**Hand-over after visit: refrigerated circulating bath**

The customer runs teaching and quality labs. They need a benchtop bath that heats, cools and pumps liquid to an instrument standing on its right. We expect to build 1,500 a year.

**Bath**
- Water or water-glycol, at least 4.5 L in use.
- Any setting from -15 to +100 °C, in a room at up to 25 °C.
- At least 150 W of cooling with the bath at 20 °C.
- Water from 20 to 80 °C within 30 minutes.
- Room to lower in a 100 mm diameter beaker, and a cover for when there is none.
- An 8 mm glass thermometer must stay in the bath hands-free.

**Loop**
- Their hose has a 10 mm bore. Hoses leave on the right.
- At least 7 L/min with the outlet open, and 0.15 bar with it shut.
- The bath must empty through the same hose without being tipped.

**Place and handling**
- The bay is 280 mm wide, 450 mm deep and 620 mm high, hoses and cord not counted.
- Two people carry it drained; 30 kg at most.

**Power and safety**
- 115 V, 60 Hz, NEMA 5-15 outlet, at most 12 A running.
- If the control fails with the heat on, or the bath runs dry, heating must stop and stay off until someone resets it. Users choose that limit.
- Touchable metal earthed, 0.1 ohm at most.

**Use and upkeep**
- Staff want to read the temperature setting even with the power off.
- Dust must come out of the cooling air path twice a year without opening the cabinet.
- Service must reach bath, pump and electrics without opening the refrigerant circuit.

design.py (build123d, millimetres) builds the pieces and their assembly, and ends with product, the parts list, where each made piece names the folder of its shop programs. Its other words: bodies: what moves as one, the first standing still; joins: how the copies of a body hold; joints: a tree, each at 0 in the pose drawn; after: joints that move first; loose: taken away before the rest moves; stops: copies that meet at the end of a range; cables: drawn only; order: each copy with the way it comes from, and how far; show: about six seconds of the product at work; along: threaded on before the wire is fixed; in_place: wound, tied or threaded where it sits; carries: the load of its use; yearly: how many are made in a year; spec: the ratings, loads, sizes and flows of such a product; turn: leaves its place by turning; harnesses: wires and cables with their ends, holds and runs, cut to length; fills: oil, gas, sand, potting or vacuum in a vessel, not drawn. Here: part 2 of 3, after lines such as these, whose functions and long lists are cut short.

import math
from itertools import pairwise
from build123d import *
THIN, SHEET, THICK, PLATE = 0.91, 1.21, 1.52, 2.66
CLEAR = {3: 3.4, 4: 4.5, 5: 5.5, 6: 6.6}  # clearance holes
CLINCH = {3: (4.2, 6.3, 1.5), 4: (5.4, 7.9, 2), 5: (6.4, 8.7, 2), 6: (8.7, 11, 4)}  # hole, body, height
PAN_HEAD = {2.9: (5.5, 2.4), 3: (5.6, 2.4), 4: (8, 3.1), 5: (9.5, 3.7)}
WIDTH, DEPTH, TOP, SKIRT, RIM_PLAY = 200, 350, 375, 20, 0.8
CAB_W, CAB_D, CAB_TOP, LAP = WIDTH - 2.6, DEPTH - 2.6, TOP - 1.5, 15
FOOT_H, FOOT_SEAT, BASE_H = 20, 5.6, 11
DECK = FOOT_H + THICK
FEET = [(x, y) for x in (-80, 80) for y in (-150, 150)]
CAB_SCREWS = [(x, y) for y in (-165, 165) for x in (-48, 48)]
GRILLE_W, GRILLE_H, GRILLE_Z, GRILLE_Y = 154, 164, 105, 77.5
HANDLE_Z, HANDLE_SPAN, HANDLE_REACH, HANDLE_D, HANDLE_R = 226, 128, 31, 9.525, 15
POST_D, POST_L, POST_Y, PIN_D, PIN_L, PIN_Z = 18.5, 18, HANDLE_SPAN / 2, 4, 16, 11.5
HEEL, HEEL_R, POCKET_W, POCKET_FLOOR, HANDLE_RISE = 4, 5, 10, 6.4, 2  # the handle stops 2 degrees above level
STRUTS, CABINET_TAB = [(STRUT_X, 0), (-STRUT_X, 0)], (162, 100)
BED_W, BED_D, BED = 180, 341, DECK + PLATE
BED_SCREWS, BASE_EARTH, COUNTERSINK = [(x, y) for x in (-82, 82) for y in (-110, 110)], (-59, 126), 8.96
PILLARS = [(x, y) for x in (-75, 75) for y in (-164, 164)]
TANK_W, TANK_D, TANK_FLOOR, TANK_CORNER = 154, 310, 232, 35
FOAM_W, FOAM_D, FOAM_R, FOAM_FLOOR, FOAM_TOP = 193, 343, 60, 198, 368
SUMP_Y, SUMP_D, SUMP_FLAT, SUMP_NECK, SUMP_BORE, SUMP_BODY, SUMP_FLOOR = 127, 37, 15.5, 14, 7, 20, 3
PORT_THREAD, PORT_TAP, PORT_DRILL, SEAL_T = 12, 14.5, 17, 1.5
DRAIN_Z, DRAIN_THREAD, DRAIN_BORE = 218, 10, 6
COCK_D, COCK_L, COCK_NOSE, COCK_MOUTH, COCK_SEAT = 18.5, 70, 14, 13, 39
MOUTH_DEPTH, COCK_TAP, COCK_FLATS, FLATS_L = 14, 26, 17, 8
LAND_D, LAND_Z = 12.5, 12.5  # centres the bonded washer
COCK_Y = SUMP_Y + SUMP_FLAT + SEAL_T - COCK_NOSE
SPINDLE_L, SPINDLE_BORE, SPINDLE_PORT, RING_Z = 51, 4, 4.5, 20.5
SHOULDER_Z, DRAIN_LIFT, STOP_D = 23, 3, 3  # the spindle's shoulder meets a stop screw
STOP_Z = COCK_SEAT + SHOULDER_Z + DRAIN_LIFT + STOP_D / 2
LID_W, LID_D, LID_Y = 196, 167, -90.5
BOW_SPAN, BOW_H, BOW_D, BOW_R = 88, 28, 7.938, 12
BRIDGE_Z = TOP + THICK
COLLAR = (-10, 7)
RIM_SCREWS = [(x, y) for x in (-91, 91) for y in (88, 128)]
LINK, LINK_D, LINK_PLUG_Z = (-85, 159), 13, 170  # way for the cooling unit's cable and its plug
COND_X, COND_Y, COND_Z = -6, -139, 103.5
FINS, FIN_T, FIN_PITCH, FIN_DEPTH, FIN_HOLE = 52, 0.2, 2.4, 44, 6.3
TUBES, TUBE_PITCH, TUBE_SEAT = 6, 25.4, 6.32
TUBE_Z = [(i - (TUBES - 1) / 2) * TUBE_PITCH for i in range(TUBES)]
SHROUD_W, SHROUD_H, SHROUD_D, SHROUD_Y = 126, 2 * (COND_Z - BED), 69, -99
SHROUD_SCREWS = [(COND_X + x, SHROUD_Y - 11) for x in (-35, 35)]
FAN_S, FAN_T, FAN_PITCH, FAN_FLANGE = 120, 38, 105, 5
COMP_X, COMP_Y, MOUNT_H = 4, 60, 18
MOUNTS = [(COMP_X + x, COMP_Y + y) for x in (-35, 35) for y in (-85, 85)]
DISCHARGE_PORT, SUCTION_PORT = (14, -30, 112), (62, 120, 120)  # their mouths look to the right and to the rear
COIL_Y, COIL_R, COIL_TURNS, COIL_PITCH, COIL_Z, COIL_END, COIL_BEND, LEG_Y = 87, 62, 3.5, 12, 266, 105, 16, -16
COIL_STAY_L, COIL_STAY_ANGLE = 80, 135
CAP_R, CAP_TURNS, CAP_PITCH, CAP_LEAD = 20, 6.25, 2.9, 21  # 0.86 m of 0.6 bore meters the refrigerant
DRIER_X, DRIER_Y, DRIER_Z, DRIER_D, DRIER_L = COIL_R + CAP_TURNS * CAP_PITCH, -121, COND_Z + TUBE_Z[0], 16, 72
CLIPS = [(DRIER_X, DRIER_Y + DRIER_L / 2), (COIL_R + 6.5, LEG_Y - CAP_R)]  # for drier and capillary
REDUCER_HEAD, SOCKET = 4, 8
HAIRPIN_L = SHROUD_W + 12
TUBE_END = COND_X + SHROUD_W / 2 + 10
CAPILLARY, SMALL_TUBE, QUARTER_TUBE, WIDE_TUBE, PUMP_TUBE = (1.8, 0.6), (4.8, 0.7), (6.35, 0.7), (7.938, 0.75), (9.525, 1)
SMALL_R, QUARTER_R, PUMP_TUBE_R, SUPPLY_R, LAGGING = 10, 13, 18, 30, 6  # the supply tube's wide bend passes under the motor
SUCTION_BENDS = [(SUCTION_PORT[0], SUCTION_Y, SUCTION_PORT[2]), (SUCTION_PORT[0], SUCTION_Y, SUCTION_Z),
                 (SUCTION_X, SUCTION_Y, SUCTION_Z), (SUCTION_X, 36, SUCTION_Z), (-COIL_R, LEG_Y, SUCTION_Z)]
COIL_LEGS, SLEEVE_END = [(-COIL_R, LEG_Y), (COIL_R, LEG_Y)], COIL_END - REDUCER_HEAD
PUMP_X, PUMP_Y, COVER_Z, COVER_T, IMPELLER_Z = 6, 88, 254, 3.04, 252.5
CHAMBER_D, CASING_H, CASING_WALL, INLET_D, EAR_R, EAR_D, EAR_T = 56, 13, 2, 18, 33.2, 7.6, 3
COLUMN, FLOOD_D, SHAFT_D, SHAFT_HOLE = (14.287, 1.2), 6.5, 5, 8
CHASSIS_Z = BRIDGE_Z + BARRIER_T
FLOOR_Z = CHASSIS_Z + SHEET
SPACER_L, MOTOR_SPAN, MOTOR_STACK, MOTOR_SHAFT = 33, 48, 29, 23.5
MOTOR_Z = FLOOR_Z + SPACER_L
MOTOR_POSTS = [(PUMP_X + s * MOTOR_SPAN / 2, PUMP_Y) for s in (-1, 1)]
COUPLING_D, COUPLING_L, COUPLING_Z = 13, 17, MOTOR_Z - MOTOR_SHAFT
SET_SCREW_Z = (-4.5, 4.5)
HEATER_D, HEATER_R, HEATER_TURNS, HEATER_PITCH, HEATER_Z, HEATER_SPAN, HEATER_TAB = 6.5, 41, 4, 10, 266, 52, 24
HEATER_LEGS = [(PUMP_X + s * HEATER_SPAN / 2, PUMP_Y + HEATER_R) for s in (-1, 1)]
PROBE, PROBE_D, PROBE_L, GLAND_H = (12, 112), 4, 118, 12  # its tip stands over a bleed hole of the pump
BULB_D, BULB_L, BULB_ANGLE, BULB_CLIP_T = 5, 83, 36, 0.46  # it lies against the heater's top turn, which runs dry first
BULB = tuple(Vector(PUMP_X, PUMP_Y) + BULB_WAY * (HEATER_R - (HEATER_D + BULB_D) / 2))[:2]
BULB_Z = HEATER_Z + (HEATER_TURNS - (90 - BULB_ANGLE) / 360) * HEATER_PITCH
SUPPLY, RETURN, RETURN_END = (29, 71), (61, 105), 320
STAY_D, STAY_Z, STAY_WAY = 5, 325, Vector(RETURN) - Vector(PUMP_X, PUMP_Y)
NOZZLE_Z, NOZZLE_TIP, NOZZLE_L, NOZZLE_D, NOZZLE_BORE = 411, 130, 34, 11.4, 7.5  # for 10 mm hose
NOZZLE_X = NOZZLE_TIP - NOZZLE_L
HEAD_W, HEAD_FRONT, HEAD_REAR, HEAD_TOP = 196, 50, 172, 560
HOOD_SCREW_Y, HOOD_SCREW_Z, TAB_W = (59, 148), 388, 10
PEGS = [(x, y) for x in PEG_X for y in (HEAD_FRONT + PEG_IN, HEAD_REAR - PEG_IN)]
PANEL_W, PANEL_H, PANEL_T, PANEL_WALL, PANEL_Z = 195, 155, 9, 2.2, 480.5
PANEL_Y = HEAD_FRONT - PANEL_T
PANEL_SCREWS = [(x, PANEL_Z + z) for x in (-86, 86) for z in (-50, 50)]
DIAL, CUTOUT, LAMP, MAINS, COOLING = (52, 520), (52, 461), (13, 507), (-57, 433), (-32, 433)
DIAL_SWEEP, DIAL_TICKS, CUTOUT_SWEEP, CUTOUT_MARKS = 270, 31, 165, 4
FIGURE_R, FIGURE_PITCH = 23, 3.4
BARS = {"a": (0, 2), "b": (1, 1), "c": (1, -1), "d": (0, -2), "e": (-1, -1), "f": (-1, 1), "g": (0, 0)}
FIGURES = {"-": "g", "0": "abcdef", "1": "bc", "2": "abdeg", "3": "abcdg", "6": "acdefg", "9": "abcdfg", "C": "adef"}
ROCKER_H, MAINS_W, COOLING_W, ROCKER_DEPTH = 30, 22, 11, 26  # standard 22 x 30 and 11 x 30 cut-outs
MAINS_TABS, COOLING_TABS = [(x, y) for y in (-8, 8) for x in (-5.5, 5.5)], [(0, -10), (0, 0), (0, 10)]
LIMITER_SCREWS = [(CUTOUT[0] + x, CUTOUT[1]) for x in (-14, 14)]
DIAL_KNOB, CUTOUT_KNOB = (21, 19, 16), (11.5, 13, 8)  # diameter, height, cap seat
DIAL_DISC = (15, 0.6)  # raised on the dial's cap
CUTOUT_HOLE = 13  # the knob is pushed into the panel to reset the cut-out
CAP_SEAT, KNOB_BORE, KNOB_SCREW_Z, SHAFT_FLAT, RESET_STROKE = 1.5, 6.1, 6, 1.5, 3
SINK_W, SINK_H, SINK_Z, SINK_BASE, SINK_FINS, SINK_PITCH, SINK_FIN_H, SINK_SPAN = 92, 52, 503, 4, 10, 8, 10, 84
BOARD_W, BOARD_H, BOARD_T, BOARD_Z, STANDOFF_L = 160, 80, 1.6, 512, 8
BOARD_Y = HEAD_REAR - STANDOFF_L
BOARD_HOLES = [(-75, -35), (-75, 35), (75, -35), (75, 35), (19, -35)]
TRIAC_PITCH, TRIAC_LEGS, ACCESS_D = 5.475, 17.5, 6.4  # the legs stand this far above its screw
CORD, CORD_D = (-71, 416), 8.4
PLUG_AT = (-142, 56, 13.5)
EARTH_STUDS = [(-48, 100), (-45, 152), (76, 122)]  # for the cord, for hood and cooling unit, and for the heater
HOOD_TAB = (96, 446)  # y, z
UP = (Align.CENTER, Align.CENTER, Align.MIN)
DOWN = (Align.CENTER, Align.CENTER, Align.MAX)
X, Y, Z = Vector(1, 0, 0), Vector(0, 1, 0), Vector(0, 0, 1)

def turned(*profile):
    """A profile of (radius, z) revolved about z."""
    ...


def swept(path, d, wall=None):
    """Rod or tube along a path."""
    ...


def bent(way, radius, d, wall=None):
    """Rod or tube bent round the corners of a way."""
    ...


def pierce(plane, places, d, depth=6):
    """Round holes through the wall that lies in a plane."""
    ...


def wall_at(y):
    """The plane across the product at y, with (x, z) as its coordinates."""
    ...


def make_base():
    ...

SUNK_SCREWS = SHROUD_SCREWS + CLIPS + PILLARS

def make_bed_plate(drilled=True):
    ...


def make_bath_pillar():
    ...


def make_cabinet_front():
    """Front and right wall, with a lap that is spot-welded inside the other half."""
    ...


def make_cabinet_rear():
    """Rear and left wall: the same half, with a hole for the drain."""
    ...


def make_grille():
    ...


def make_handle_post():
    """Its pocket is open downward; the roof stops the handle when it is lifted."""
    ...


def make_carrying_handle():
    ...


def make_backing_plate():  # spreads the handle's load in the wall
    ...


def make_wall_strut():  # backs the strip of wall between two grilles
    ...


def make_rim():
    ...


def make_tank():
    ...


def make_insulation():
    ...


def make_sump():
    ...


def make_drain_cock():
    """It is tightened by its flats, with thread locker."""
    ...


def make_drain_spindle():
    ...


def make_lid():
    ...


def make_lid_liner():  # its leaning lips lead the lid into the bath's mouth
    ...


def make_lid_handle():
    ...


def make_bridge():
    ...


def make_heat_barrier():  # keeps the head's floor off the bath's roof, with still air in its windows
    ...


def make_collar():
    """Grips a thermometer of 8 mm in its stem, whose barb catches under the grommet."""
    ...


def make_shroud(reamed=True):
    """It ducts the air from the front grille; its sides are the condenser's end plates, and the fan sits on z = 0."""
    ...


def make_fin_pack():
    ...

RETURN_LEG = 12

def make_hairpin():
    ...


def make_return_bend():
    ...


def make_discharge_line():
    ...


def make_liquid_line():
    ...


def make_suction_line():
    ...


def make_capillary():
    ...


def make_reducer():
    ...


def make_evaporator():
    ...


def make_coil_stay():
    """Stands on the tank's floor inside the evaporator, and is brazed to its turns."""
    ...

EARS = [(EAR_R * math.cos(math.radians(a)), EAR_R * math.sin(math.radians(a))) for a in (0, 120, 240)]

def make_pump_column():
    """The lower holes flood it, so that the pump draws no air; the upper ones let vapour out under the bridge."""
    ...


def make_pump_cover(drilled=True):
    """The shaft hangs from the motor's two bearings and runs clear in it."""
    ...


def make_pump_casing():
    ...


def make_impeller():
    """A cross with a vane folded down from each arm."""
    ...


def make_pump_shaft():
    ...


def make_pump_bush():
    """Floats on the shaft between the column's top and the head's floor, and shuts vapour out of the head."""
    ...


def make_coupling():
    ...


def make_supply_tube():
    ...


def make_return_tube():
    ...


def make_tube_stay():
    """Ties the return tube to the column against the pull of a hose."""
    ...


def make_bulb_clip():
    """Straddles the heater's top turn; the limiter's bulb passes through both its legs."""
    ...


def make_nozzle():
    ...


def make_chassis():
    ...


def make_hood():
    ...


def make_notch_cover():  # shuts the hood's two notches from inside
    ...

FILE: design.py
def dial_figures():
    """Middles of the level and of the upright bars: a figure at every sixth tick, and a C below the dial."""
    level, upright = [], []
    for text, turn in [*((str(t), (t - 45) * DIAL_SWEEP / 150) for t in range(-30, 121, 30)), ("C", 180)]:
        a = math.radians(turn)  # clockwise from the top
        for i, sign in enumerate(text):
            x = DIAL[0] + FIGURE_R * math.sin(a) + (i - (len(text) - 1) / 2) * FIGURE_PITCH
            for bar in FIGURES[sign]:
                dx, dy = BARS[bar]
                (upright if dx else level).append((x + dx, DIAL[1] + FIGURE_R * math.cos(a) + dy))
    return level, upright


def make_front_panel():
    inner = PANEL_T - PANEL_WALL
    face, back = (Plane((0, -PANEL_Z, z)) for z in (PANEL_T, inner))
    with BuildPart() as panel:
        with BuildSketch():
            RectangleRounded(PANEL_W, PANEL_H, 7)
        extrude(amount=PANEL_T, taper=1.5)
        fillet(panel.edges().group_by(Axis.Z)[-1], 2.5)
        with BuildSketch():
            RectangleRounded(PANEL_W - 2 * PANEL_WALL, PANEL_H - 2 * PANEL_WALL, 7 - PANEL_WALL)
        extrude(amount=inner, taper=1.5, mode=Mode.SUBTRACT)
        fillet(panel.edges(Select.LAST).group_by(Axis.Z)[-1], 0.8)
        with BuildSketch(back):  # screw bosses
            with Locations(*PANEL_SCREWS):
                Circle(3.1)
        extrude(amount=-inner, taper=1)
        pierce(back.offset(-inner), PANEL_SCREWS, 2.3, inner + 0.6)
        pierce(face, [LAMP], 5.2)
        pierce(face, [CUTOUT], CUTOUT_HOLE)
        with BuildSketch(face):
            for place, w in ((MAINS, MAINS_W), (COOLING, COOLING_W)):
                with Locations(place):
                    Rectangle(w + 0.2, ROCKER_H + 0.2)
            with Locations(DIAL):
                Circle(3.5)
        extrude(amount=-PANEL_WALL, mode=Mode.SUBTRACT)
        with BuildSketch(face):  # a tick for each 5 K, a dot for each 40 K
            with Locations(DIAL), PolarLocations(14.5, DIAL_TICKS, 90 - DIAL_SWEEP / 2, DIAL_SWEEP, endpoint=True):
                Rectangle(5, 0.6)
            with Locations(CUTOUT), PolarLocations(8.5, CUTOUT_MARKS, 0, CUTOUT_SWEEP, endpoint=True):
                Circle(0.7)
            for size, places in zip(((2.5, 0.5), (0.5, 2.5)), dial_figures()):
                with Locations(*places):
                    Rectangle(*size)
            with Locations((DIAL[0] - 2.6, DIAL[1] - FIGURE_R + 1.6)):  # degree sign
                Circle(0.8)
                Circle(0.35, mode=Mode.SUBTRACT)
        extrude(amount=-0.3, mode=Mode.SUBTRACT)
    return panel.part


def knob(d, h, seat, flutes):
    """A fluted knob with a pointer and a seat for its cap; it takes a 6 mm D shaft and a set screw from below."""
    foot = 2
    with BuildPart() as body:
        Cylinder(d / 2, foot, align=UP)
        with Locations((0, 0, foot)):
            Cone(d / 2, d / 2 - h * math.tan(math.radians(1.5)), h - foot, align=UP)
        with PolarLocations(d / 2 + 0.1, flutes), Locations(Location((0, 0, 3), (0, -1.5, 0))):
            Cone(0.4, 0.55, h, align=UP, mode=Mode.SUBTRACT)
        with Locations((0, d / 2)):
            Box(0.9, d / 14, foot, align=UP)
        pierce(Plane.XY.offset(h), [(0, 0)], seat, CAP_SEAT)
    return body.part


def make_dial_knob(drilled=True):
    with BuildPart() as coring:  # round the hub, but for a web at the set screw
        add(turned((4.7, 0), (8.4, 0), (7.9, 15), (5, 15)))
        with BuildSketch(Plane.XZ):
            Polygon((-2.9, 0), (2.9, 0), (3.1, 15), (-3.1, 15), align=None)
        extrude(amount=DIAL_KNOB[0], mode=Mode.SUBTRACT)
    with BuildPart() as body:
        add(knob(*DIAL_KNOB, 30))
        add(coring.part, mode=Mode.SUBTRACT)
        Cone(2.9, 2.7, DIAL_KNOB[1], align=UP, mode=Mode.SUBTRACT)
        if drilled:
            Hole(KNOB_BORE / 2)
            pierce(wall_at(-6), [(0, KNOB_SCREW_Z)], 3)  # M3
    return body.part


def make_cutout_knob(drilled=True):
    with BuildPart() as body:
        add(knob(*CUTOUT_KNOB, 18))
        with BuildSketch():  # its D bore carries the torque
            Circle(KNOB_BORE / 2 + 0.1)
            with Locations((0, -SHAFT_FLAT - 2.15)):
                Rectangle(7, 4, mode=Mode.SUBTRACT)
        extrude(amount=CUTOUT_KNOB[1], taper=0.55, mode=Mode.SUBTRACT)
        if drilled:
            pierce(wall_at(-6), [(0, KNOB_SCREW_Z)], 2)  # M2
    return body.part


def knob_cap(d, seat):
    with BuildPart() as cap:
        Cylinder(d / 2, 1.2, align=UP)
        fillet(cap.edges().group_by(Axis.Z)[-1], 0.6)
        Cylinder(seat / 2 - 0.1, CAP_SEAT, align=DOWN)
    return cap.part


def make_dial_cap():
    with BuildPart() as cap:
        add(knob_cap(DIAL_KNOB[0] - 3, DIAL_KNOB[2]))
        with BuildSketch(cap.faces().sort_by(Axis.Z)[-1]):
            Circle(DIAL_DISC[0] / 2)
        extrude(amount=DIAL_DISC[1], taper=15)
    return cap.part


def make_cutout_cap():
    return knob_cap(CUTOUT_KNOB[0] - 2, CUTOUT_KNOB[2])


def sink_section():
    points = [(-SINK_W / 2, SINK_BASE), (-SINK_W / 2, 0), (SINK_W / 2, 0), (SINK_W / 2, SINK_BASE)]
    for i in range(SINK_FINS):
        x, tip = ((SINK_FINS - 1) / 2 - i) * SINK_PITCH, SINK_BASE + SINK_FIN_H
        points += [(x + 1.5, SINK_BASE), (x + 1, tip), (x - 1, tip), (x - 1.5, SINK_BASE)]
    return points


def make_heat_sink():
    with BuildPart() as sink:
        with BuildSketch():
            Polygon(*sink_section(), align=None)
        extrude(amount=SINK_H / 2, both=True)
        pierce(Plane.XZ, [(-SINK_SPAN / 2, 0), (SINK_SPAN / 2, 0)], CLEAR[3])
        pierce(Plane.XZ, [(0, 0)], 3)  # M3 for the triac
    return sink.part


TRIAC_PADS = [(i * TRIAC_PITCH, SINK_Z + TRIAC_LEGS - BOARD_Z) for i in (-1, 0, 1)]
TRIAC_SCREW = (0, SINK_Z - BOARD_Z)


def make_control_board():
    with BuildPart() as board:
        Box(BOARD_W, BOARD_H, BOARD_T, align=UP)
        pierce(Plane.XY, BOARD_HOLES, 3.2)
        pierce(Plane.XY, TRIAC_PADS, 1.5)
        pierce(Plane.XY, [TRIAC_SCREW], ACCESS_D)  # for the driver
    return board.part


# ---- Bought units, by their outsides

def make_compressor():
    with BuildPart() as compressor:
        with BuildSketch(Plane.XY.offset(10)):
            RectangleRounded(140, 150, 65)
        extrude(amount=136)
        fillet(compressor.edges().group_by(Axis.Z)[-1], 45)
        fillet(compressor.edges().group_by(Axis.Z)[0], 30)
        with BuildSketch(Plane.XY.offset(9)):
            RectangleRounded(94, 192, 11)
        extrude(amount=3)
        pierce(Plane.XY.offset(9), [(x - COMP_X, y - COMP_Y) for x, y in MOUNTS], 14)
        with Locations((-74, 5, 90)):
            Box(28, 50, 40)  # terminals, start relay and overload
        discharge, suction = (Vector(port) - Vector(COMP_X, COMP_Y, BED) for port in (DISCHARGE_PORT, SUCTION_PORT))
        add(bent([discharge, discharge - 24 * X, discharge - 24 * X + 25 * Y], 8, SMALL_TUBE[0] + 1.8))
        with Locations(Plane(suction, z_dir=Y)):
            Cylinder(QUARTER_TUBE[0] / 2 + 0.9, 45, align=DOWN)
        for mouth, way, (d, _) in ((discharge, X, SMALL_TUBE), (suction, Y, QUARTER_TUBE)):
            with Locations(Plane(mouth, z_dir=way)):
                Cylinder(d / 2 + 0.05, 14, align=DOWN, mode=Mode.SUBTRACT)
        with Locations(Plane((40, 50, 85), z_dir=X)):
            Cylinder(3.2, 40, align=UP)  # charging tube, welded shut once the circuit is evacuated and holds 60 g of R134a
    return compressor.part


def make_compressor_mount():
    return turned((3.2, 0), (10, 0), (10, 9), (7, 9), (7, 12), (9, 12), (8, MOUNT_H), (3.2, MOUNT_H))


def make_drier():
    n = DRIER_L
    return turned((2.45, 0), (3.2, 0), (3.2, 8), (8, 14), (8, n - 14), (2, n - 7), (2, n), (0.95, n), (0.95, n - 7), (7.2, n - 14.4), (7.2, 14.4), (2.45, 8.4))


def make_pipe_clip(d, wall, height):
    with BuildPart() as clip:
        with BuildSketch(Plane.XZ):
            with Locations((0, height)):
                Circle(d / 2 + wall)
                Rectangle(d - 1.2, d, align=(Align.CENTER, Align.MIN), mode=Mode.SUBTRACT)
            Rectangle(10, height, align=(Align.CENTER, Align.MIN))
        extrude(amount=5, both=True)
        pierce(Plane.XZ, [(0, height)], d)
        pierce(Plane.XY, [(0, 0)], 4, 6.8)
    return clip.part


def make_sleeve(way, radius, tube):
    return bent(way, radius, tube[0] + 2 * LAGGING, LAGGING - 0.1)


def make_leg_sleeve():  # one of two half shells
    with BuildPart() as sleeve:
        add(make_ring(8, 8 + 2 * LAGGING, FOAM_FLOOR - SLEEVE_END))
        split(bisect_by=Plane.YZ)
    return sleeve.part


def make_fan_frame():
    with BuildPart() as frame:
        with BuildSketch(Plane.XY, Plane.XY.offset(FAN_T - FAN_FLANGE)):
            RectangleRounded(FAN_S, FAN_S, 6)
        extrude(amount=FAN_FLANGE)
        Cylinder(FAN_S / 2 - 0.2, FAN_T, align=UP)
        Hole(57.5)
        with GridLocations(FAN_PITCH, FAN_PITCH, 2, 2):
            Hole(2.15)
        with Locations((0, 0, FAN_T)):
            Cylinder(30, 5, align=DOWN)
            with PolarLocations(44, 3):
                Box(30, 5, 5, align=DOWN)
    return frame.part


def axial_wheel(hub_d, d, h, chord):
    with BuildPart() as wheel:
        with PolarLocations((hub_d + d) / 4 - 2, 5), Locations(Rot(35, 0, 0)):
            Box((d - hub_d) / 2 + 4, chord, 1)
        Cylinder(d / 2, h, mode=Mode.INTERSECT)
        Cylinder(hub_d / 2, h)
    return wheel.part


def make_fan_rotor():
    return axial_wheel(60, 112, FAN_T - 6, 34)


def make_motor():
    with BuildPart() as motor:
        with Locations((0, 10, 2)):
            Box(61, 64, MOTOR_STACK - 4, align=UP)
        fillet(motor.edges().filter_by(Axis.Z), 4)
        with Locations((0, 36, MOTOR_STACK / 2)):
            Box(35, 34, 42)  # coil
        with Locations((0, 0, MOTOR_STACK / 2)):  # bearing brackets
            Box(59, 13, MOTOR_STACK)
            Box(36, 13, MOTOR_STACK + 14)
            Cylinder(8, MOTOR_STACK + 28)
            Cylinder(15, MOTOR_STACK + 8, mode=Mode.SUBTRACT)
        Hole(SHAFT_D / 2 + 0.04)
        with GridLocations(MOTOR_SPAN, 0, 2, 1):
            Hole(2.15)
    return motor.part


def make_motor_rotor():
    with BuildPart() as rotor:
        with Locations((0, 0, -MOTOR_SHAFT)):
            Cylinder(SHAFT_D / 2, MOTOR_SHAFT + MOTOR_STACK + 38, align=UP)
        with Locations((0, 0, MOTOR_STACK / 2)):
            Cylinder(14.7, MOTOR_STACK - 1)
            Cylinder(4.5, MOTOR_STACK + 7.8)  # thrust collars
        with Locations((0, 0, MOTOR_STACK + 42)):
            add(axial_wheel(14, 39, 10, 12))  # its own cooling fan
    return rotor.part


def make_heater():
    """Its collars seat under the bridge at z = 0."""
    low, rise, x = HEATER_Z - TOP, HEATER_TURNS * HEATER_PITCH, HEATER_SPAN / 2
    with BuildLine() as path:
        FilletPolyline((HEATER_R, -x, -2), (HEATER_R, -x, low), (HEATER_R, 0, low), radius=12)
        Helix(HEATER_PITCH, rise, HEATER_R, center=(0, 0, low))
        FilletPolyline((HEATER_R, 0, low + rise), (HEATER_R, x, low + rise), (HEATER_R, x, -2), radius=12)
    with BuildPart() as heater:
        add(swept(path.wire(), HEATER_D))
        with Locations((HEATER_R, -x), (HEATER_R, x)):
            add(turned((0, -4), (8, -4), (8, 0), (5, 0), (5, 10), (3, 10), (3, 16), (0, 16)))  # M10 x 1 gland and bead
            with Locations((0, 0, HEATER_TAB)):
                Box(0.8, 6.3, 9, align=DOWN)
    return heater.part


def make_sensor(d, length):
    """A stainless stem under an M8 x 1 gland."""
    with BuildPart() as sensor:
        add(turned((0, -length), (d / 2, -length), (d / 2, -GLAND_H), (4, -GLAND_H), (4, GLAND_H), (0, GLAND_H)))
        add(make_nut(7, 12, 5))
    return sensor.part


def make_rocker_housing(w, tabs):
    with BuildPart() as housing:
        Box(w + 3, ROCKER_H + 3, 2.2, align=UP)
        chamfer(housing.edges().group_by(Axis.Z)[-1], 0.6)
        Box(w, ROCKER_H, ROCKER_DEPTH - 9, align=DOWN)
        with BuildSketch(Plane.YZ):  # snap wings
            Polygon((14, -PANEL_WALL), (14, -8), (15, -8), (15.6, -PANEL_WALL), align=None)
            mirror(about=Plane.YZ)
        extrude(amount=3, both=True)
        Box(w - 2.6, 25.4, 14, mode=Mode.SUBTRACT)
        with Locations(*[(x, y, -ROCKER_DEPTH) for x, y in tabs]):
            Box(6.3, 0.8, 9, align=UP)
    return housing.part


def make_rocker(w):
    with BuildPart() as rocker:
        with BuildSketch(Plane.YZ):
            with BuildLine():
                Polyline((-12, 2.8), (-12.2, -2), (12.2, -2), (12, 3), (10.6, 8))
                ThreePointArc((10.6, 8), (0, 4.2), (-12, 2.8))
            make_face()
        extrude(amount=w / 2 - 1.4, both=True)
    return rocker.part


def make_potentiometer():
    with BuildPart() as body:
        Cylinder(12, 10, align=DOWN)
        Cylinder(4, 6, align=UP)
        with Locations((11.5, 0)):
            Box(0.9, 2.4, 2.4)  # locating tab
        with Locations((0, 12, -8)), GridLocations(7.5, 0, 3, 1):
            Box(2.2, 14, 0.5)
        Hole(3.05, 7)
    return body.part


def make_limiter():
    with BuildPart() as body:
        Box(44, 36, 28, align=DOWN)
        fillet(body.edges().filter_by(Axis.Z), 3)
        with Locations((-10, 10, -28), (10, 10, -28)):
            Box(6.3, 0.8, 8, align=DOWN)
        Hole(3.05, 6.9 + RESET_STROKE)
        with Locations(*[(x - CUTOUT[0], 0) for x, _ in LIMITER_SCREWS]):
            Hole(2, 7)
    return body.part


def make_d_shaft(length):
    with BuildPart() as shaft:
        add(turned((0, -6.9), (3, -6.9), (3, length - 0.5), (2.5, length), (0, length)))
        with Locations((0, -SHAFT_FLAT - 2, 10.5)):
            Box(6, 4, length, align=UP, mode=Mode.SUBTRACT)
    return shaft.part


def make_triac():
    """TO-220; the legs, 13 long, are splayed for mains clearance and bent up into the board."""
    with BuildPart() as triac:
        with Locations((0, 5, 0)):
            Box(10.2, 15.6, 1.5, align=UP)
        with Locations((0, 8.3, 0)):
            Box(10.2, 9, 4.5, align=UP)
        Hole(1.9)
        for i in (-1, 0, 1):
            with BuildSketch(Plane.XY.offset(2.9)):
                root, tip = i * 2.54, i * TRIAC_PITCH
                Polygon((root - 0.5, 12), (root + 0.5, 12), (tip + 0.5, TRIAC_LEGS), (tip - 0.5, TRIAC_LEGS), align=None)
            extrude(amount=0.6)
            with Locations((tip, TRIAC_LEGS, 2.9)):
                Box(1.2, 0.6, STANDOFF_L - 0.3, align=UP)
    return triac.part


def make_lamp():
    with BuildPart() as lamp:
        Cylinder(2.5, 8.6, align=UP)
        fillet(lamp.edges().group_by(Axis.Z)[-1], 2.4)
        Cylinder(2.9, 1, align=UP)
        with GridLocations(2.5, 0, 2, 1):
            Box(0.5, 0.5, 4, align=DOWN)
    return lamp.part


def make_strain_relief():
    with BuildPart() as bush:
        add(turned((4.1, -9), (6.4, -9), (7.5, -SHEET), (6.95, -SHEET), (6.95, 0), (8.5, 0), (8, 7), (4.1, 7)))
        with GridLocations(0, 16.5, 1, 2):
            Box(20, 4, 9, align=DOWN, mode=Mode.SUBTRACT)
    return bush.part


PLUG_L = 46


def make_plug():
    with BuildPart() as plug:
        with BuildSketch():
            RectangleRounded(26, 27, 5)
        extrude(amount=12)
        with BuildSketch(Plane.XY.offset(12)):
            RectangleRounded(26, 27, 5)
        with BuildSketch(Plane.XY.offset(30)):
            RectangleRounded(15, 14, 5)
        loft()
        Cylinder(5.2, PLUG_L, align=UP)
        with Locations(*[(0, 0, z) for z in (33, 37, 41)]):
            Cylinder(6.6, 2.2)
        Box(18, 20, 2, align=UP, mode=Mode.SUBTRACT)
    return plug.part


def make_plug_pins():  # NEMA 5-15P
    with BuildPart() as pins:
        with Locations((-6.35, 5.2), (6.35, 5.2)):
            Box(1.5, 6.35, 17, align=DOWN)
        with Locations((0, -6.7)):
            Cylinder(2.4, 20.6, align=DOWN)
        Box(18, 20, 2, align=UP)  # their carrier
    return pins.part


def make_earth_tab():
    with BuildPart() as tab:
        with BuildSketch(Plane.YZ):
            Polygon((-5, 0), (4, 0), (4, 4), (14, 4), (14, 4.8), (3.2, 4.8), (3.2, 0.8), (-5, 0.8), align=None)
        extrude(amount=3.15, both=True)
    return tab.part


def make_grommet(hole, bore, panel, outside, head=2):
    """Its head lies on z = 0."""
    r, back = hole / 2, -panel - 1.5
    with BuildPart() as grommet:
        add(turned((bore / 2, back), (r + 0.3, back), (r + 1, -panel), (r, -panel), (r, 0), (outside / 2, 0), (outside / 2, head), (bore / 2, head)))
        fillet(grommet.edges().group_by(Axis.Z)[-1].sort_by(SortBy.LENGTH)[-1], 1.2)
    return grommet.part


def make_foot():  # the screw bears on a steel washer that is moulded in
    return turned((2.65, 0), (12.5, 0), (10.5, -FOOT_H), (5.5, -FOOT_H), (5.5, -FOOT_SEAT), (2.65, -FOOT_SEAT))


def make_o_ring():
    with BuildPart() as ring:
        Torus(5.75, 0.75)
    return ring.part


# ---- Fasteners

def make_screw(d, length, head=None):
    across, high = head or PAN_HEAD[d]
    with BuildPart() as screw:
        Cylinder(across / 2, high, align=UP)
        fillet(screw.edges().group_by(Axis.Z)[-1], high / 2)
        Cylinder(d / 2, length, align=DOWN)
        with Locations((0, 0, high)), PolarLocations(0, 2, angular_range=180):
            Box(d * 0.9, d / 5, high, mode=Mode.SUBTRACT)
    return screw.part


def make_sunk_screw():
    return turned((0, 0), (COUNTERSINK / 2, 0), (2, 2 - COUNTERSINK / 2), (2, -8), (0, -8))


def make_nut(d, flats, high):
    with BuildPart() as nut:
        with BuildSketch():
            RegularPolygon(flats / 2, 6, major_radius=False)
            Circle(d / 2, mode=Mode.SUBTRACT)
        extrude(amount=high)
    return nut.part


def make_bolt():
    with BuildPart() as bolt:
        with BuildSketch():
            RegularPolygon(5, 6, major_radius=False)
        extrude(amount=4)
        Cylinder(3, 25, align=DOWN)
    return bolt.part


def make_ring(bore, d, high):
    return turned((bore / 2, 0), (d / 2, 0), (d / 2, high), (bore / 2, high))


def make_standoff():
    return turned((0, 0), (2.1, 0), (2.1, STANDOFF_L), (1.5, STANDOFF_L), (1.5, 3), (0, 3))


def make_clinch(d):
    shank, body, high = CLINCH[d]
    return turned((d / 2, -0.9), (shank / 2, -0.9), (shank / 2, 0), (body / 2, 0), (body / 2, high), (d / 2, high))


# ---- Places

FLIP, TO_FRONT, TO_REAR, TO_RIGHT, TO_LEFT = Rot(180, 0, 0), Rot(90, 0, 0), Rot(-90, 0, 0), Rot(0, 90, 0), Rot(0, -90, 0)
SIDES = [Rot(0, 0, 0), Rot(0, 0, 180)]  # right, left
HINGE_X = CAB_W / 2 + PIN_Z
WALL_Y = HEAD_FRONT + SHEET
FAN_HOLES = [(COND_X + x, COND_Z + z) for x in (-FAN_PITCH / 2, FAN_PITCH / 2) for z in (-FAN_PITCH / 2, FAN_PITCH / 2)]
RING_T = 0.8  # of a ring terminal
EARTH_RINGS = [Pos(*p, FLOOR_Z + n * RING_T) for p, n in zip(EARTH_STUDS, (1, 2, 1))] + [Pos(*BASE_EARTH, BED + 2 * RING_T)]
GRILLES = [side * place * TO_FRONT for side in SIDES for place in
           [Pos(0, -CAB_D / 2, GRILLE_Z)] + [Pos(CAB_W / 2, y, GRILLE_Z) * Rot(0, 0, 90) for y in (-GRILLE_Y, GRILLE_Y)]]


def facing_front(place, y):
    return Pos(place[0], y, place[1]) * TO_FRONT


def facing_rear(place, y):
    return Pos(place[0], y, place[1]) * TO_REAR


def on_pump(z):
    return Pos(PUMP_X, PUMP_Y, z)


if __name__ == "__main__":
    grille, post, handle, backing = make_grille(), make_handle_post(), make_carrying_handle(), make_backing_plate()
    hairpin, return_bend, nozzle, earth_tab = make_hairpin(), make_return_bend(), make_nozzle(), make_earth_tab()
    clinch = {d: make_clinch(d) for d in CLINCH}
    m3x6, m3x8, m4x8, m4x12 = make_screw(3, 6), make_screw(3, 8), make_screw(4, 8), make_screw(4, 12)
    m4x6, m4x35, fan_screw, m5x12 = make_screw(4, 6), make_screw(4, 35), make_screw(4, 10, (7, 4)), make_screw(5, 12)
    post_screw, panel_screw, bolt = make_screw(5, 10, (9.5, 2.75)), make_screw(2.9, 8), make_bolt()
    foot, mount, washer, strut = make_foot(), make_compressor_mount(), make_ring(6.4, 20, 1.6), make_wall_strut()
    pin, stud, standoff, set_screw = make_ring(3, PIN_D, PIN_L), make_ring(0, 4, 12), make_standoff(), make_ring(0, 4, -4)
    earth_nut, heater_nut, sensor_nut, spacer = make_nut(4, 7, 3.2), make_nut(10, 14, 3), make_nut(8, 13, 4), make_nut(4, 7, SPACER_L)
    nozzle_grommet, peg, lock_washer = make_grommet(14, 11, SHEET, 19, 9), make_ring(0, 4, -6), make_ring(4.3, 8, 0.5)
    pillar, rim_stud, sunk_screw, leg_sleeve = make_bath_pillar(), make_ring(0, 4, -8), make_sunk_screw(), make_leg_sleeve()
    supply_sleeve, return_sleeve = (make_sleeve([(x, y, FLOOR_Z), (x, y, NOZZLE_Z), (NOZZLE_X, y, NOZZLE_Z)], radius, PUMP_TUBE)
                                    for (x, y), radius in ((SUPPLY, SUPPLY_R), (RETURN, PUMP_TUBE_R)))
    assembly = Compound(children=[
        Pos(0, 0, DECK) * make_base(),  # Base-1
        *[Pos(*p, FOOT_H) * foot for p in FEET],  # Foot
        *[Pos(*p, DECK) * clinch[5] for p in FEET],  # Foot nut
        *[Pos(*p, FOOT_H - FOOT_SEAT) * FLIP * m5x12 for p in FEET],  # Foot screw
        Pos(0, 0, DECK) * make_cabinet_front(),  # Cabinet front-1
        Pos(0, 0, DECK) * SIDES[1] * make_cabinet_rear(),  # Cabinet rear-1
        *[Pos(*p, DECK + SHEET) * clinch[4] for p in CAB_SCREWS],  # Clinch nut M4
        *[Pos(*p, BED + SHEET) * clinch[4] for p in SHROUD_SCREWS],  # Clinch nut M4
        *[facing_front(p, SHROUD_Y - SHEET) * clinch[4] for p in FAN_HOLES],  # Clinch nut M4
        *[Pos(*p, TOP - SHEET) * FLIP * clinch[4] for p in RIM_SCREWS],  # Rim nut
        *[Pos(*p, FOOT_H - 0.5) * FLIP * m4x8 for p in CAB_SCREWS + STRUTS + BED_SCREWS],  # Screw M4
        *[Pos(s * BOW_SPAN / 2, LID_Y, TOP - THIN) * FLIP * m4x8 for s in (-1, 1)],  # Screw M4
        *[Pos(x, y, FLOOR_Z + THIN * (x > 0)) * m4x12 for x, y in RIM_SCREWS],  # Rim screw
        Pos(0, 0, DECK) * make_bed_plate(),  # Bed plate-1
        *[Pos(*p, DECK) * FLIP * sunk_screw for p in SUNK_SCREWS],  # Bed screw
        *[Pos(*p, BED) * pillar for p in PILLARS],  # Bath pillar
        *[Pos(*p, TOP - SHEET) * rim_stud for p in PILLARS],  # Rim stud
        *[place * grille for place in GRILLES],  # Grille
        *[side * Pos(HINGE_X, 0, HANDLE_Z) * Rot(0, -HANDLE_RISE, 0) * handle for side in SIDES],  # Carrying handle
        *[side * Pos(CAB_W / 2, s * POST_Y, HANDLE_Z) * TO_RIGHT * post for side in SIDES for s in (-1, 1)],  # Handle post
        *[side * Pos(HINGE_X, s * POST_Y - PIN_L / 2, HANDLE_Z) * TO_REAR * pin for side in SIDES for s in (-1, 1)],  # Handle pin
        *[Pos(*p, DECK) * strut for p in STRUTS],  # Wall strut
        *[side * Pos(CAB_W / 2 - SHEET, 0, HANDLE_Z) * TO_LEFT * backing for side in SIDES],  # Backing plate
        *[side * Pos(CAB_W / 2 - SHEET - PLATE, s * POST_Y, HANDLE_Z) * TO_LEFT * post_screw for side in SIDES for s in (-1, 1)],  # Post screw
        Pos(0, 0, TOP) * make_rim(),  # Rim-1
        Pos(0, 0, TANK_FLOOR) * make_tank(),  # Tank-1
        Pos(0, 0, FOAM_FLOOR) * make_insulation(),  # Insulation-1
        Pos(0, SUMP_Y, DRAIN_Z - SUMP_BODY / 2) * make_sump(),  # Sump-1
        facing_rear((0, DRAIN_Z), SUMP_Y + SUMP_FLAT) * make_ring(12.7, 18, SEAL_T),  # Port washer-1
        facing_rear((0, DRAIN_Z), COCK_Y) * make_drain_cock(),  # Drain cock-1
        facing_rear((0, DRAIN_Z), COCK_Y + COCK_SEAT) * make_drain_spindle(),  # Drain spindle-1
        facing_rear((0, DRAIN_Z), COCK_Y + COCK_SEAT + RING_Z) * make_o_ring(),  # O-ring-1
        Pos(0, COCK_Y + STOP_Z, DRAIN_Z - COCK_D / 2) * FLIP * make_ring(0, STOP_D, -4),  # Stop screw-1
        facing_rear((0, DRAIN_Z), CAB_D / 2) * make_grommet(25, COCK_D, SHEET, 31, 3),  # Drain grommet-1
        Pos(0, LID_Y, TOP) * make_lid(),  # Lid-1
        Pos(0, LID_Y, TOP) * make_lid_liner(),  # Lid liner-1
        Pos(0, LID_Y, TOP + THICK) * make_lid_handle(),  # Lid handle-1
        facing_rear((COND_X, COND_Z), SHROUD_Y) * make_shroud(),  # Shroud-1
        Pos(COND_X - ((FINS - 1) * FIN_PITCH + FIN_T) / 2, COND_Y, COND_Z) * TO_RIGHT * make_fin_pack(),  # Fin pack-1
        *[Pos(TUBE_END - HAIRPIN_L, COND_Y, COND_Z + z + TUBE_PITCH / 2) * hairpin for z in TUBE_Z[::2]],  # Hairpin
        *[Pos(TUBE_END - SOCKET + RETURN_LEG, COND_Y, COND_Z + z + TUBE_PITCH / 2) * SIDES[1] * return_bend for z in TUBE_Z[1:-1:2]],  # Return bend
        facing_rear((COND_X, COND_Z), SHROUD_Y) * make_fan_frame(),  # Fan frame-1
        facing_rear((COND_X, COND_Z), SHROUD_Y + FAN_T / 2 - 2.2) * make_fan_rotor(),  # Fan rotor-1
        *[facing_rear(p, SHROUD_Y + FAN_FLANGE) * fan_screw for p in FAN_HOLES],  # Fan screw

        Pos(COMP_X, COMP_Y, BED) * make_compressor(),  # Compressor-1
        *[Pos(*p, BED) * mount for p in MOUNTS],  # Compressor mount
        *[Pos(*p, BED + MOUNT_H) * washer for p in MOUNTS],  # Mount washer
        *[Pos(*p, BED + MOUNT_H + 1.6) * bolt for p in MOUNTS],  # Mount bolt
        *[Pos(*p, DECK) * FLIP * clinch[6] for p in MOUNTS],  # Mount nut
        Pos(0, 0, 0) * make_discharge_line(),  # Discharge line-1
        Pos(0, 0, 0) * make_liquid_line(),  # Liquid line-1
        Pos(0, 0, 0) * make_suction_line(),  # Suction line-1
        facing_rear((DRIER_X, DRIER_Z), DRIER_Y) * make_drier(),  # Drier-1
        Plane((DRIER_X, LEG_Y - CAP_R, DRIER_Z + CAP_R), -Z, -X).location * make_capillary(),  # Capillary-1
        Pos(COIL_R, LEG_Y, COIL_END) * make_reducer(),  # Reducer-1
        Pos(0, COIL_Y, COIL_Z) * make_evaporator(),  # Evaporator-1
        Pos(0, COIL_Y, TANK_FLOOR + THIN) * Rot(0, 0, COIL_STAY_ANGLE) * Pos(COIL_R - (WIDE_TUBE[0] + STAY_D) / 2, 0) * make_coil_stay(),  # Coil stay-1
        Pos(*CLIPS[0], BED) * make_pipe_clip(DRIER_D, 1.5, DRIER_Z - BED),  # Drier clip-1
        Pos(*CLIPS[1], BED) * Rot(0, 0, 90) * make_pipe_clip(2 * CAP_R + CAPILLARY[0], 0.8, DRIER_Z + CAP_R - BED),  # Capillary clip-1
        *[Pos(*COIL_LEGS[1], SLEEVE_END) * side * leg_sleeve for side in SIDES],  # Leg sleeve
        Pos(0, 0, 0) * make_sleeve([SUCTION_PORT, *SUCTION_BENDS, (*COIL_LEGS[0], FOAM_FLOOR)], QUARTER_R, QUARTER_TUBE),  # Suction sleeve-1
        Pos(0, 0, BRIDGE_Z) * make_bridge(),  # Bridge-1
        Pos(*COLLAR, BRIDGE_Z) * make_grommet(14, 11, THICK, 18),  # Collar grommet-1
        Pos(*COLLAR, BRIDGE_Z + 2) * make_collar(),  # Collar-1
        on_pump(COVER_Z + COVER_T) * make_pump_column(),  # Pump column-1
        on_pump(COVER_Z) * make_pump_cover(),  # Pump cover-1
        on_pump(COVER_Z) * make_pump_casing(),  # Pump casing-1
        on_pump(BRIDGE_Z) * make_pump_bush(),  # Pump bush-1
        on_pump(IMPELLER_Z) * make_impeller(),  # Impeller-1
        on_pump(IMPELLER_Z - THIN) * make_pump_shaft(),  # Pump shaft-1
        on_pump(COUPLING_Z) * Rot(0, 0, 150) * make_coupling(),  # Coupling-1
        *[on_pump(COUPLING_Z + z) * Rot(0, 0, 150) * Pos(SHAFT_D / 2 + 4, 0, 0) * TO_RIGHT * set_screw for z in SET_SCREW_Z],  # Set screw
        on_pump(MOTOR_Z) * make_motor(),  # Pump motor-1
        on_pump(MOTOR_Z) * make_motor_rotor(),  # Motor rotor-1
        *[Pos(*p, FLOOR_Z) * spacer for p in MOTOR_POSTS],  # Motor spacer
        *[Pos(*p, TOP) * FLIP * m4x12 for p in MOTOR_POSTS],  # Spacer screw
        *[Pos(*p, MOTOR_Z + MOTOR_STACK) * m4x35 for p in MOTOR_POSTS],  # Motor screw
        Pos(0, 0, 0) * make_supply_tube(),  # Supply tube-1
        Pos(0, 0, 0) * make_return_tube(),  # Return tube-1
        Pos(0, 0, 0) * supply_sleeve,  # Supply sleeve-1
        Pos(0, 0, 0) * return_sleeve,  # Return sleeve-1
        on_pump(STAY_Z) * Plane((0, 0, 0), z_dir=STAY_WAY).offset(COLUMN[0] / 2).location * make_tube_stay(),  # Tube stay-1
        *[Pos(NOZZLE_X, y, NOZZLE_Z) * TO_RIGHT * nozzle for _, y in (SUPPLY, RETURN)],  # Nozzle
        *[Pos(HEAD_W / 2 + SHEET, y, NOZZLE_Z) * TO_RIGHT * nozzle_grommet for _, y in (SUPPLY, RETURN)],  # Nozzle grommet
        on_pump(TOP) * Rot(0, 0, 90) * make_heater(),  # Heater-1
        *[Pos(*p, FLOOR_Z + rise) * heater_nut for p, rise in zip(HEATER_LEGS, (0, RING_T))],  # Heater nut
        Pos(*PROBE, FLOOR_Z) * make_sensor(PROBE_D, PROBE_L),  # Probe-1
        Pos(*BULB, FLOOR_Z) * make_sensor(BULB_D, BULB_L),  # Limiter bulb-1
        on_pump(BULB_Z) * Rot(0, 0, BULB_ANGLE) * Pos(HEATER_R + HEATER_D / 2 + BULB_CLIP_T, 0) * TO_RIGHT * make_bulb_clip(),  # Bulb clip-1
        *[Pos(*p, TOP) * FLIP * sensor_nut for p in (PROBE, BULB)],  # Sensor nut
        Pos(0, 0, BRIDGE_Z) * make_heat_barrier(),  # Heat barrier-1
        Pos(0, 0, CHASSIS_Z) * make_chassis(),  # Chassis-1
        Pos(0, 0, FLOOR_Z) * make_notch_cover(),  # Notch cover-1
        Pos(0, 0, HEAD_TOP) * make_hood(),  # Hood-1
        Pos(-HEAD_W / 2, *HOOD_TAB) * TO_RIGHT * earth_tab,  # Earth tab-1
        Pos(SHEET - CAB_W / 2, *CABINET_TAB) * TO_REAR * TO_RIGHT * earth_tab,  # Earth tab-2
        *[Pos(*p, HEAD_TOP - SHEET) * peg for p in PEGS],  # Hood peg
        *[Pos(s * (HEAD_W / 2 - SHEET), y, HOOD_SCREW_Z) * Rot(0, -s * 90, 0) * clinch[3] for s in (1, -1) for y in HOOD_SCREW_Y],  # Clinch nut M3
        *[facing_front((s * SINK_SPAN / 2, SINK_Z), HEAD_REAR - SHEET) * clinch[3] for s in (-1, 1)],  # Clinch nut M3
        *[Pos(s * (HEAD_W / 2 + SHEET), y, HOOD_SCREW_Z) * Rot(0, s * 90, 0) * m3x6 for s in (1, -1) for y in HOOD_SCREW_Y],  # Screw M3
        *[facing_front((x, BOARD_Z + z), BOARD_Y - BOARD_T) * m3x6 for x, z in BOARD_HOLES],  # Screw M3
        *[on_pump(COVER_Z - EAR_T) * Pos(*p) * FLIP * m3x6 for p in EARS],  # Screw M3
        facing_front((0, SINK_Z), HEAD_REAR - 1.5) * m3x6,  # Screw M3
        facing_front((0, PANEL_Z), HEAD_FRONT) * make_front_panel(),  # Front panel-1
        *[facing_rear(p, WALL_Y) * panel_screw for p in PANEL_SCREWS],  # Panel screw
        facing_front(MAINS, PANEL_Y) * make_rocker_housing(MAINS_W, MAINS_TABS),  # Mains switch-1
        facing_front(MAINS, PANEL_Y) * make_rocker(MAINS_W),  # Mains rocker-1
        facing_front(COOLING, PANEL_Y) * make_rocker_housing(COOLING_W, COOLING_TABS),  # Cooling switch-1
        facing_front(COOLING, PANEL_Y) * make_rocker(COOLING_W),  # Cooling rocker-1
        facing_front(DIAL, WALL_Y) * make_potentiometer(),  # Potentiometer-1
        facing_front(DIAL, WALL_Y) * make_d_shaft(25),  # Potentiometer shaft-1
        facing_front(DIAL, HEAD_FRONT) * make_nut(8, 10, 2),  # Potentiometer nut-1
        facing_front(DIAL, PANEL_Y - 1) * make_dial_knob(),  # Dial knob-1
        facing_front(DIAL, PANEL_Y - 1 - DIAL_KNOB[1]) * make_dial_cap(),  # Dial cap-1
        facing_front(CUTOUT, WALL_Y) * make_limiter(),  # Limiter-1
        facing_front(CUTOUT, WALL_Y) * make_d_shaft(21),  # Limiter spindle-1
        *[facing_front(p, HEAD_FRONT) * m4x6 for p in LIMITER_SCREWS],  # Limiter screw
        facing_front(CUTOUT, PANEL_Y - 1) * make_cutout_knob(),  # Cutout knob-1
        facing_front(CUTOUT, PANEL_Y - 1 - CUTOUT_KNOB[1]) * make_cutout_cap(),  # Cutout cap-1
        Pos(DIAL[0], PANEL_Y - 1 - KNOB_SCREW_Z, DIAL[1] - SHAFT_FLAT - 8) * FLIP * make_ring(0, 3, -8),  # Dial screw-1
        Pos(CUTOUT[0], PANEL_Y - 1 - KNOB_SCREW_Z, CUTOUT[1] - SHAFT_FLAT - 4) * FLIP * make_ring(0, 2, -4),  # Cutout screw-1
        facing_front(LAMP, PANEL_Y + PANEL_WALL + 4) * make_lamp(),  # Lamp-1
        Pos(0, HEAD_REAR, SINK_Z) * make_heat_sink(),  # Heat sink-1
        *[facing_rear((s * SINK_SPAN / 2, SINK_Z), HEAD_REAR + SINK_BASE) * m3x8 for s in (-1, 1)],  # Sink screw
        facing_front((0, SINK_Z), HEAD_REAR) * make_triac(),  # Triac-1
        facing_front((0, BOARD_Z), BOARD_Y) * make_control_board(),  # Control board-1
        *[facing_front((x, BOARD_Z + z), HEAD_REAR) * standoff for x, z in BOARD_HOLES],  # Standoff
        *[Pos(*p, CHASSIS_Z) * stud for p in EARTH_STUDS],  # Earth stud
        Pos(*BASE_EARTH, DECK) * stud,  # Earth stud
        *[place * lock_washer for place in EARTH_RINGS],  # Lock washer
        *[Pos(*p, FOOT_H) * FLIP * lock_washer for p in CAB_SCREWS + STRUTS + BED_SCREWS],  # Lock washer
        *[place * Pos(0, 0, 0.5) * earth_nut for place in EARTH_RINGS],  # Earth nut
        Pos(*LINK, FLOOR_Z) * make_grommet(10, 5.6, SHEET, 14),  # Link grommet-1
        facing_rear(CORD, HEAD_REAR) * make_strain_relief(),  # Strain relief-1
        Pos(*PLUG_AT) * TO_FRONT * make_plug(),  # Plug-1
        Pos(*PLUG_AT) * TO_FRONT * make_plug_pins(),  # Plug pins-1
    ])


# ---- The product

def made(name, material, finish, **more):
    return {name: {"folder": name.lower().replace(" ", "_"), "material": material, "finish": finish, **more}}


def unit(name, material, finish, grams, *threads):
    return {"bought": name, "material": material, "finish": finish, "grams": grams, **({"threads": list(threads)} if threads else {})}


def foam_hose(bore, length, grams):
    return unit(f"closed-cell EPDM foam pipe insulation, bore {bore}, wall {LAGGING}, cut to {length}", "foam", "black rubber", grams)


def thread(male, d, pitch, start, end):
    return {"male": male, "d": d, "pitch": pitch, "from": list(start), "to": list(end)}


def copies(name, last, first=1):
    return [f"{name}-{i}" for i in range(first, last + 1)]


def put(what, way=None, travel=30):
    return {"put": [what] if isinstance(what, str) else what, **({"from": list(way), "travel": travel} if way else {})}


def from_both_sides(screw, reach):
    """Two of four screws come in from the left and two from the right, and are then driven forward."""
    return [{"put": copies(screw, n, n - 1), "path": [[0, 11, 0], [x, 0, 0]]} for n, x in ((2, -reach), (4, reach))]


def on_earth_stud(n, side, lift=20):
    """Washer and nut come in from the side, after the ring terminals."""
    return [{"put": [f"{name}-{n}"], "path": [[0, 0, lift], [side, 0, 0]]} for name in ("Lock washer", "Earth nut")]


def each(names, other, how):
    return [[name, other, how] for name in names]


def hinge(name, at, axis, span=None, **more):
    return {"name": name, "type": "hinge", "on": "frame", "moves": name, "at": list(at), "axis": list(axis), **({"range": span} if span else {}), **more}


def spot(place, y, dx=0, dz=0):
    return [place[0] + dx, y, place[1] + dz]


def end(on, by, at, out, **more):
    return {"on": on, "by": by, "at": list(at), "out": list(out), **more}


def tab(switch, place, offset):
    return end(switch, "spade 6.3", spot(place, PANEL_Y + ROCKER_DEPTH - 4, *offset), Y)


def ring(place, z, out, stud):
    return end(stud, "ring M4", (*place, z), out, row=[0, 0, 1])


def block(ref):
    return {"board": "Control board-1", "ref": ref, "out": [0, 0, -1]}


SS, BRIGHT, PALE = "stainless steel 304", "stainless steel", "#cfd4d3 paint"
A2 = {"material": SS, "finish": BRIGHT}
COMPRESSOR = "hermetic compressor R134a 115 V 130 W, with start relay, overload and sleeved mounts"
FAN = "mains axial fan 120 x 120 x 38, 115 V 20 W, with leads and earth lead"
MOTOR = "shaded-pole motor 115 V 40 W, frame 61, stack 25, with cooling fan, leads and thermal cut-out"
MAINS_SWITCH = "lit rocker switch 33 x 25, 2-pole, 16 A, 115 V, green"
COOLING_SWITCH = "lit rocker switch 33 x 14, 1-pole, 16 A, 115 V, amber"
POT = "rotary potentiometer 24 mm, 10k linear, 270 degrees, D shaft 25, M8"
LIMITER = "capillary thermal cut-out 0-120 C, 16 A, adjustable, manual reset"  # reset by a push on its spindle, which its own spring returns
PLUG = "NEMA mains plug 5-15P, cord SJT 16/3, 13 A"
CLIP_THREAD, GLAND_THREAD = thread(False, 4, 0.7, (0, 0, 0), (0, 0, 6.8)), thread(True, 8, 1, (0, 0, 0), (0, 0, -GLAND_H))

product = {
    "name": "Refrigerated circulating bath",
    "yearly": 1500,
    "pieces": {
        **made("Base", "steel DC01", "black paint"),
        **made("Bed plate", "galvanised steel DX51D", "zinc steel"),
        **made("Bath pillar", "free-cutting steel 11SMnPb30", "zinc steel"),
        **made("Cabinet front", "steel DC01", PALE),
        **made("Cabinet rear", "steel DC01", PALE),
        **made("Grille", "ABS V0", "#2b2e33 plastic"),
        **made("Carrying handle", SS, "polished stainless steel"),
        **made("Handle post", "stainless steel 303", BRIGHT),
        **made("Backing plate", "steel DC01", PALE),  # masked under the heads of the post screws, which earth the handles
        **made("Wall strut", "mild steel S235", PALE),
        **made("Rim", SS, BRIGHT),
        **made("Tank", SS, BRIGHT),
        **made("Insulation", "foam", "#d9c98f plastic"),
        **made("Sump", SS, BRIGHT, threads=[thread(False, PORT_THREAD, 1, (0, SUMP_FLAT, SUMP_BODY / 2), (0, SUMP_FLAT - PORT_TAP, SUMP_BODY / 2))]),
        **made("Drain cock", SS, BRIGHT, threads=[thread(True, PORT_THREAD, 1, (0, 0, 0), (0, 0, LAND_Z - 2)),
                                                  thread(False, DRAIN_THREAD, 1, (0, 0, COCK_L - MOUTH_DEPTH), (0, 0, COCK_L - COCK_TAP))]),
        **made("Drain spindle", "brass C360", "nickel", threads=[thread(True, DRAIN_THREAD, 1, (0, 0, 8), (0, 0, 16))]),
        **made("Lid", SS, BRIGHT),
        **made("Lid liner", SS, BRIGHT),
        **made("Lid handle", SS, "#bdbdb5 paint"),
        **made("Bridge", SS, BRIGHT),
        **made("Collar", "silicone", "#c4503c plastic"),
        **made("Shroud", "galvanised steel DX51D", "zinc steel"),
        **made("Fin pack", "aluminium 1050-H14", "aluminium"),
        **made("Hairpin", "copper", "copper"),
        **made("Return bend", "copper", "copper"),
        **made("Discharge line", "copper", "copper"),
        **made("Liquid line", "copper", "copper"),
        **made("Suction line", "copper", "copper"),
        **made("Capillary", "copper", "copper"),
        **made("Reducer", "copper", "copper"),
        **made("Evaporator", SS, BRIGHT),
        **made("Coil stay", SS, BRIGHT),
        **made("Bulb clip", SS, BRIGHT, flexible=True),
        **made("Heat barrier", "GPO-3 laminate", "black plastic"),
        **made("Notch cover", "steel DC01", "#b4b6b0 paint"),
        **made("Pump column", SS, BRIGHT),
        **made("Pump cover", SS, BRIGHT),
        **made("Pump casing", "PPS-GF40", "#4a3f35 plastic"),
        **made("Pump bush", "PTFE", "white plastic"),
        **made("Impeller", SS, BRIGHT),
        **made("Pump shaft", SS, BRIGHT),
        **made("Coupling", "stainless steel 303", BRIGHT),
        **made("Supply tube", SS, BRIGHT),
        **made("Return tube", SS, BRIGHT),
        **made("Tube stay", SS, BRIGHT),
        **made("Nozzle", SS, BRIGHT),
        **made("Chassis", "steel DC01", PALE),
        **made("Hood", "steel DC01", "#b4b6b0 paint"),
        **made("Front panel", "ABS V0", "#3a3d44 plastic"),
        **made("Dial knob", "ABS", "#4d4e4e plastic"),
        **made("Dial cap", "ABS", "#c2c4c2 plastic"),
        **made("Cutout knob", "ABS", "#4d4e4e plastic"),
        **made("Cutout cap", "ABS", "#c2c4c2 plastic"),
        **made("Heat sink", "aluminium 6063-T6", "aluminium"),
        **made("Control board", "FR4", "green"),
        "Compressor": unit(COMPRESSOR, "steel", "black paint", 5800),
        "Compressor mount": unit(COMPRESSOR, "rubber", "black rubber", 8),  # the bolt clamps a steel sleeve in its bore
        "Drier": unit("copper filter drier 16 x 72, 3/16 inch to capillary", "copper", "copper", 22),
        "Drier clip": unit("snap-in pipe clip 16, foot with M4 insert", "PA66", "black plastic", 3, CLIP_THREAD),
        "Capillary clip": unit("spring pipe clip 42, foot tapped M4", "spring steel", "zinc steel", 14, CLIP_THREAD),  # of steel, as it stands near the last braze
        "Leg sleeve": foam_hose(8, "97 and halved", 1),
        "Suction sleeve": foam_hose(6, 500, 7),
        "Supply sleeve": foam_hose(10, 85, 2),
        "Return sleeve": foam_hose(10, 58, 1),
        "Fan frame": unit(FAN, "die-cast aluminium", "black paint", 341),
        "Fan rotor": unit(FAN, "PA6", "dark grey plastic", 209),
        "Pump motor": unit(MOTOR, "electrical steel", "grey steel", 760),
        "Motor rotor": unit(MOTOR, "steel", "steel", 140),
        "Heater": unit("coiled tubular immersion heater 115 V 1000 W, M10 glands", "stainless steel 316", BRIGHT, 260,
                       *[thread(True, 10, 1, (HEATER_R, s * HEATER_SPAN / 2, 0), (HEATER_R, s * HEATER_SPAN / 2, 10)) for s in (-1, 1)]),
        "Probe": unit("Pt1000 temperature sensor 4 x 118, M8 gland", "stainless steel 316", BRIGHT, 20, GLAND_THREAD),
        "Limiter bulb": unit("sensing bulb 5 x 83 with M8 gland, sold on the limiter's tube", "stainless steel 316", BRIGHT, 24, GLAND_THREAD),
        "Limiter": unit(LIMITER, "zinc steel", "zinc steel", 65, *[thread(False, 4, 0.7, (x - CUTOUT[0], 0, 0), (x - CUTOUT[0], 0, -7)) for x, _ in LIMITER_SCREWS]),
        "Limiter spindle": unit(LIMITER, "zinc steel", "zinc steel", 6),
        "Potentiometer": unit(POT, "zinc steel", "zinc steel", 20, thread(True, 8, 0.75, (0, 0, 1), (0, 0, 6))),
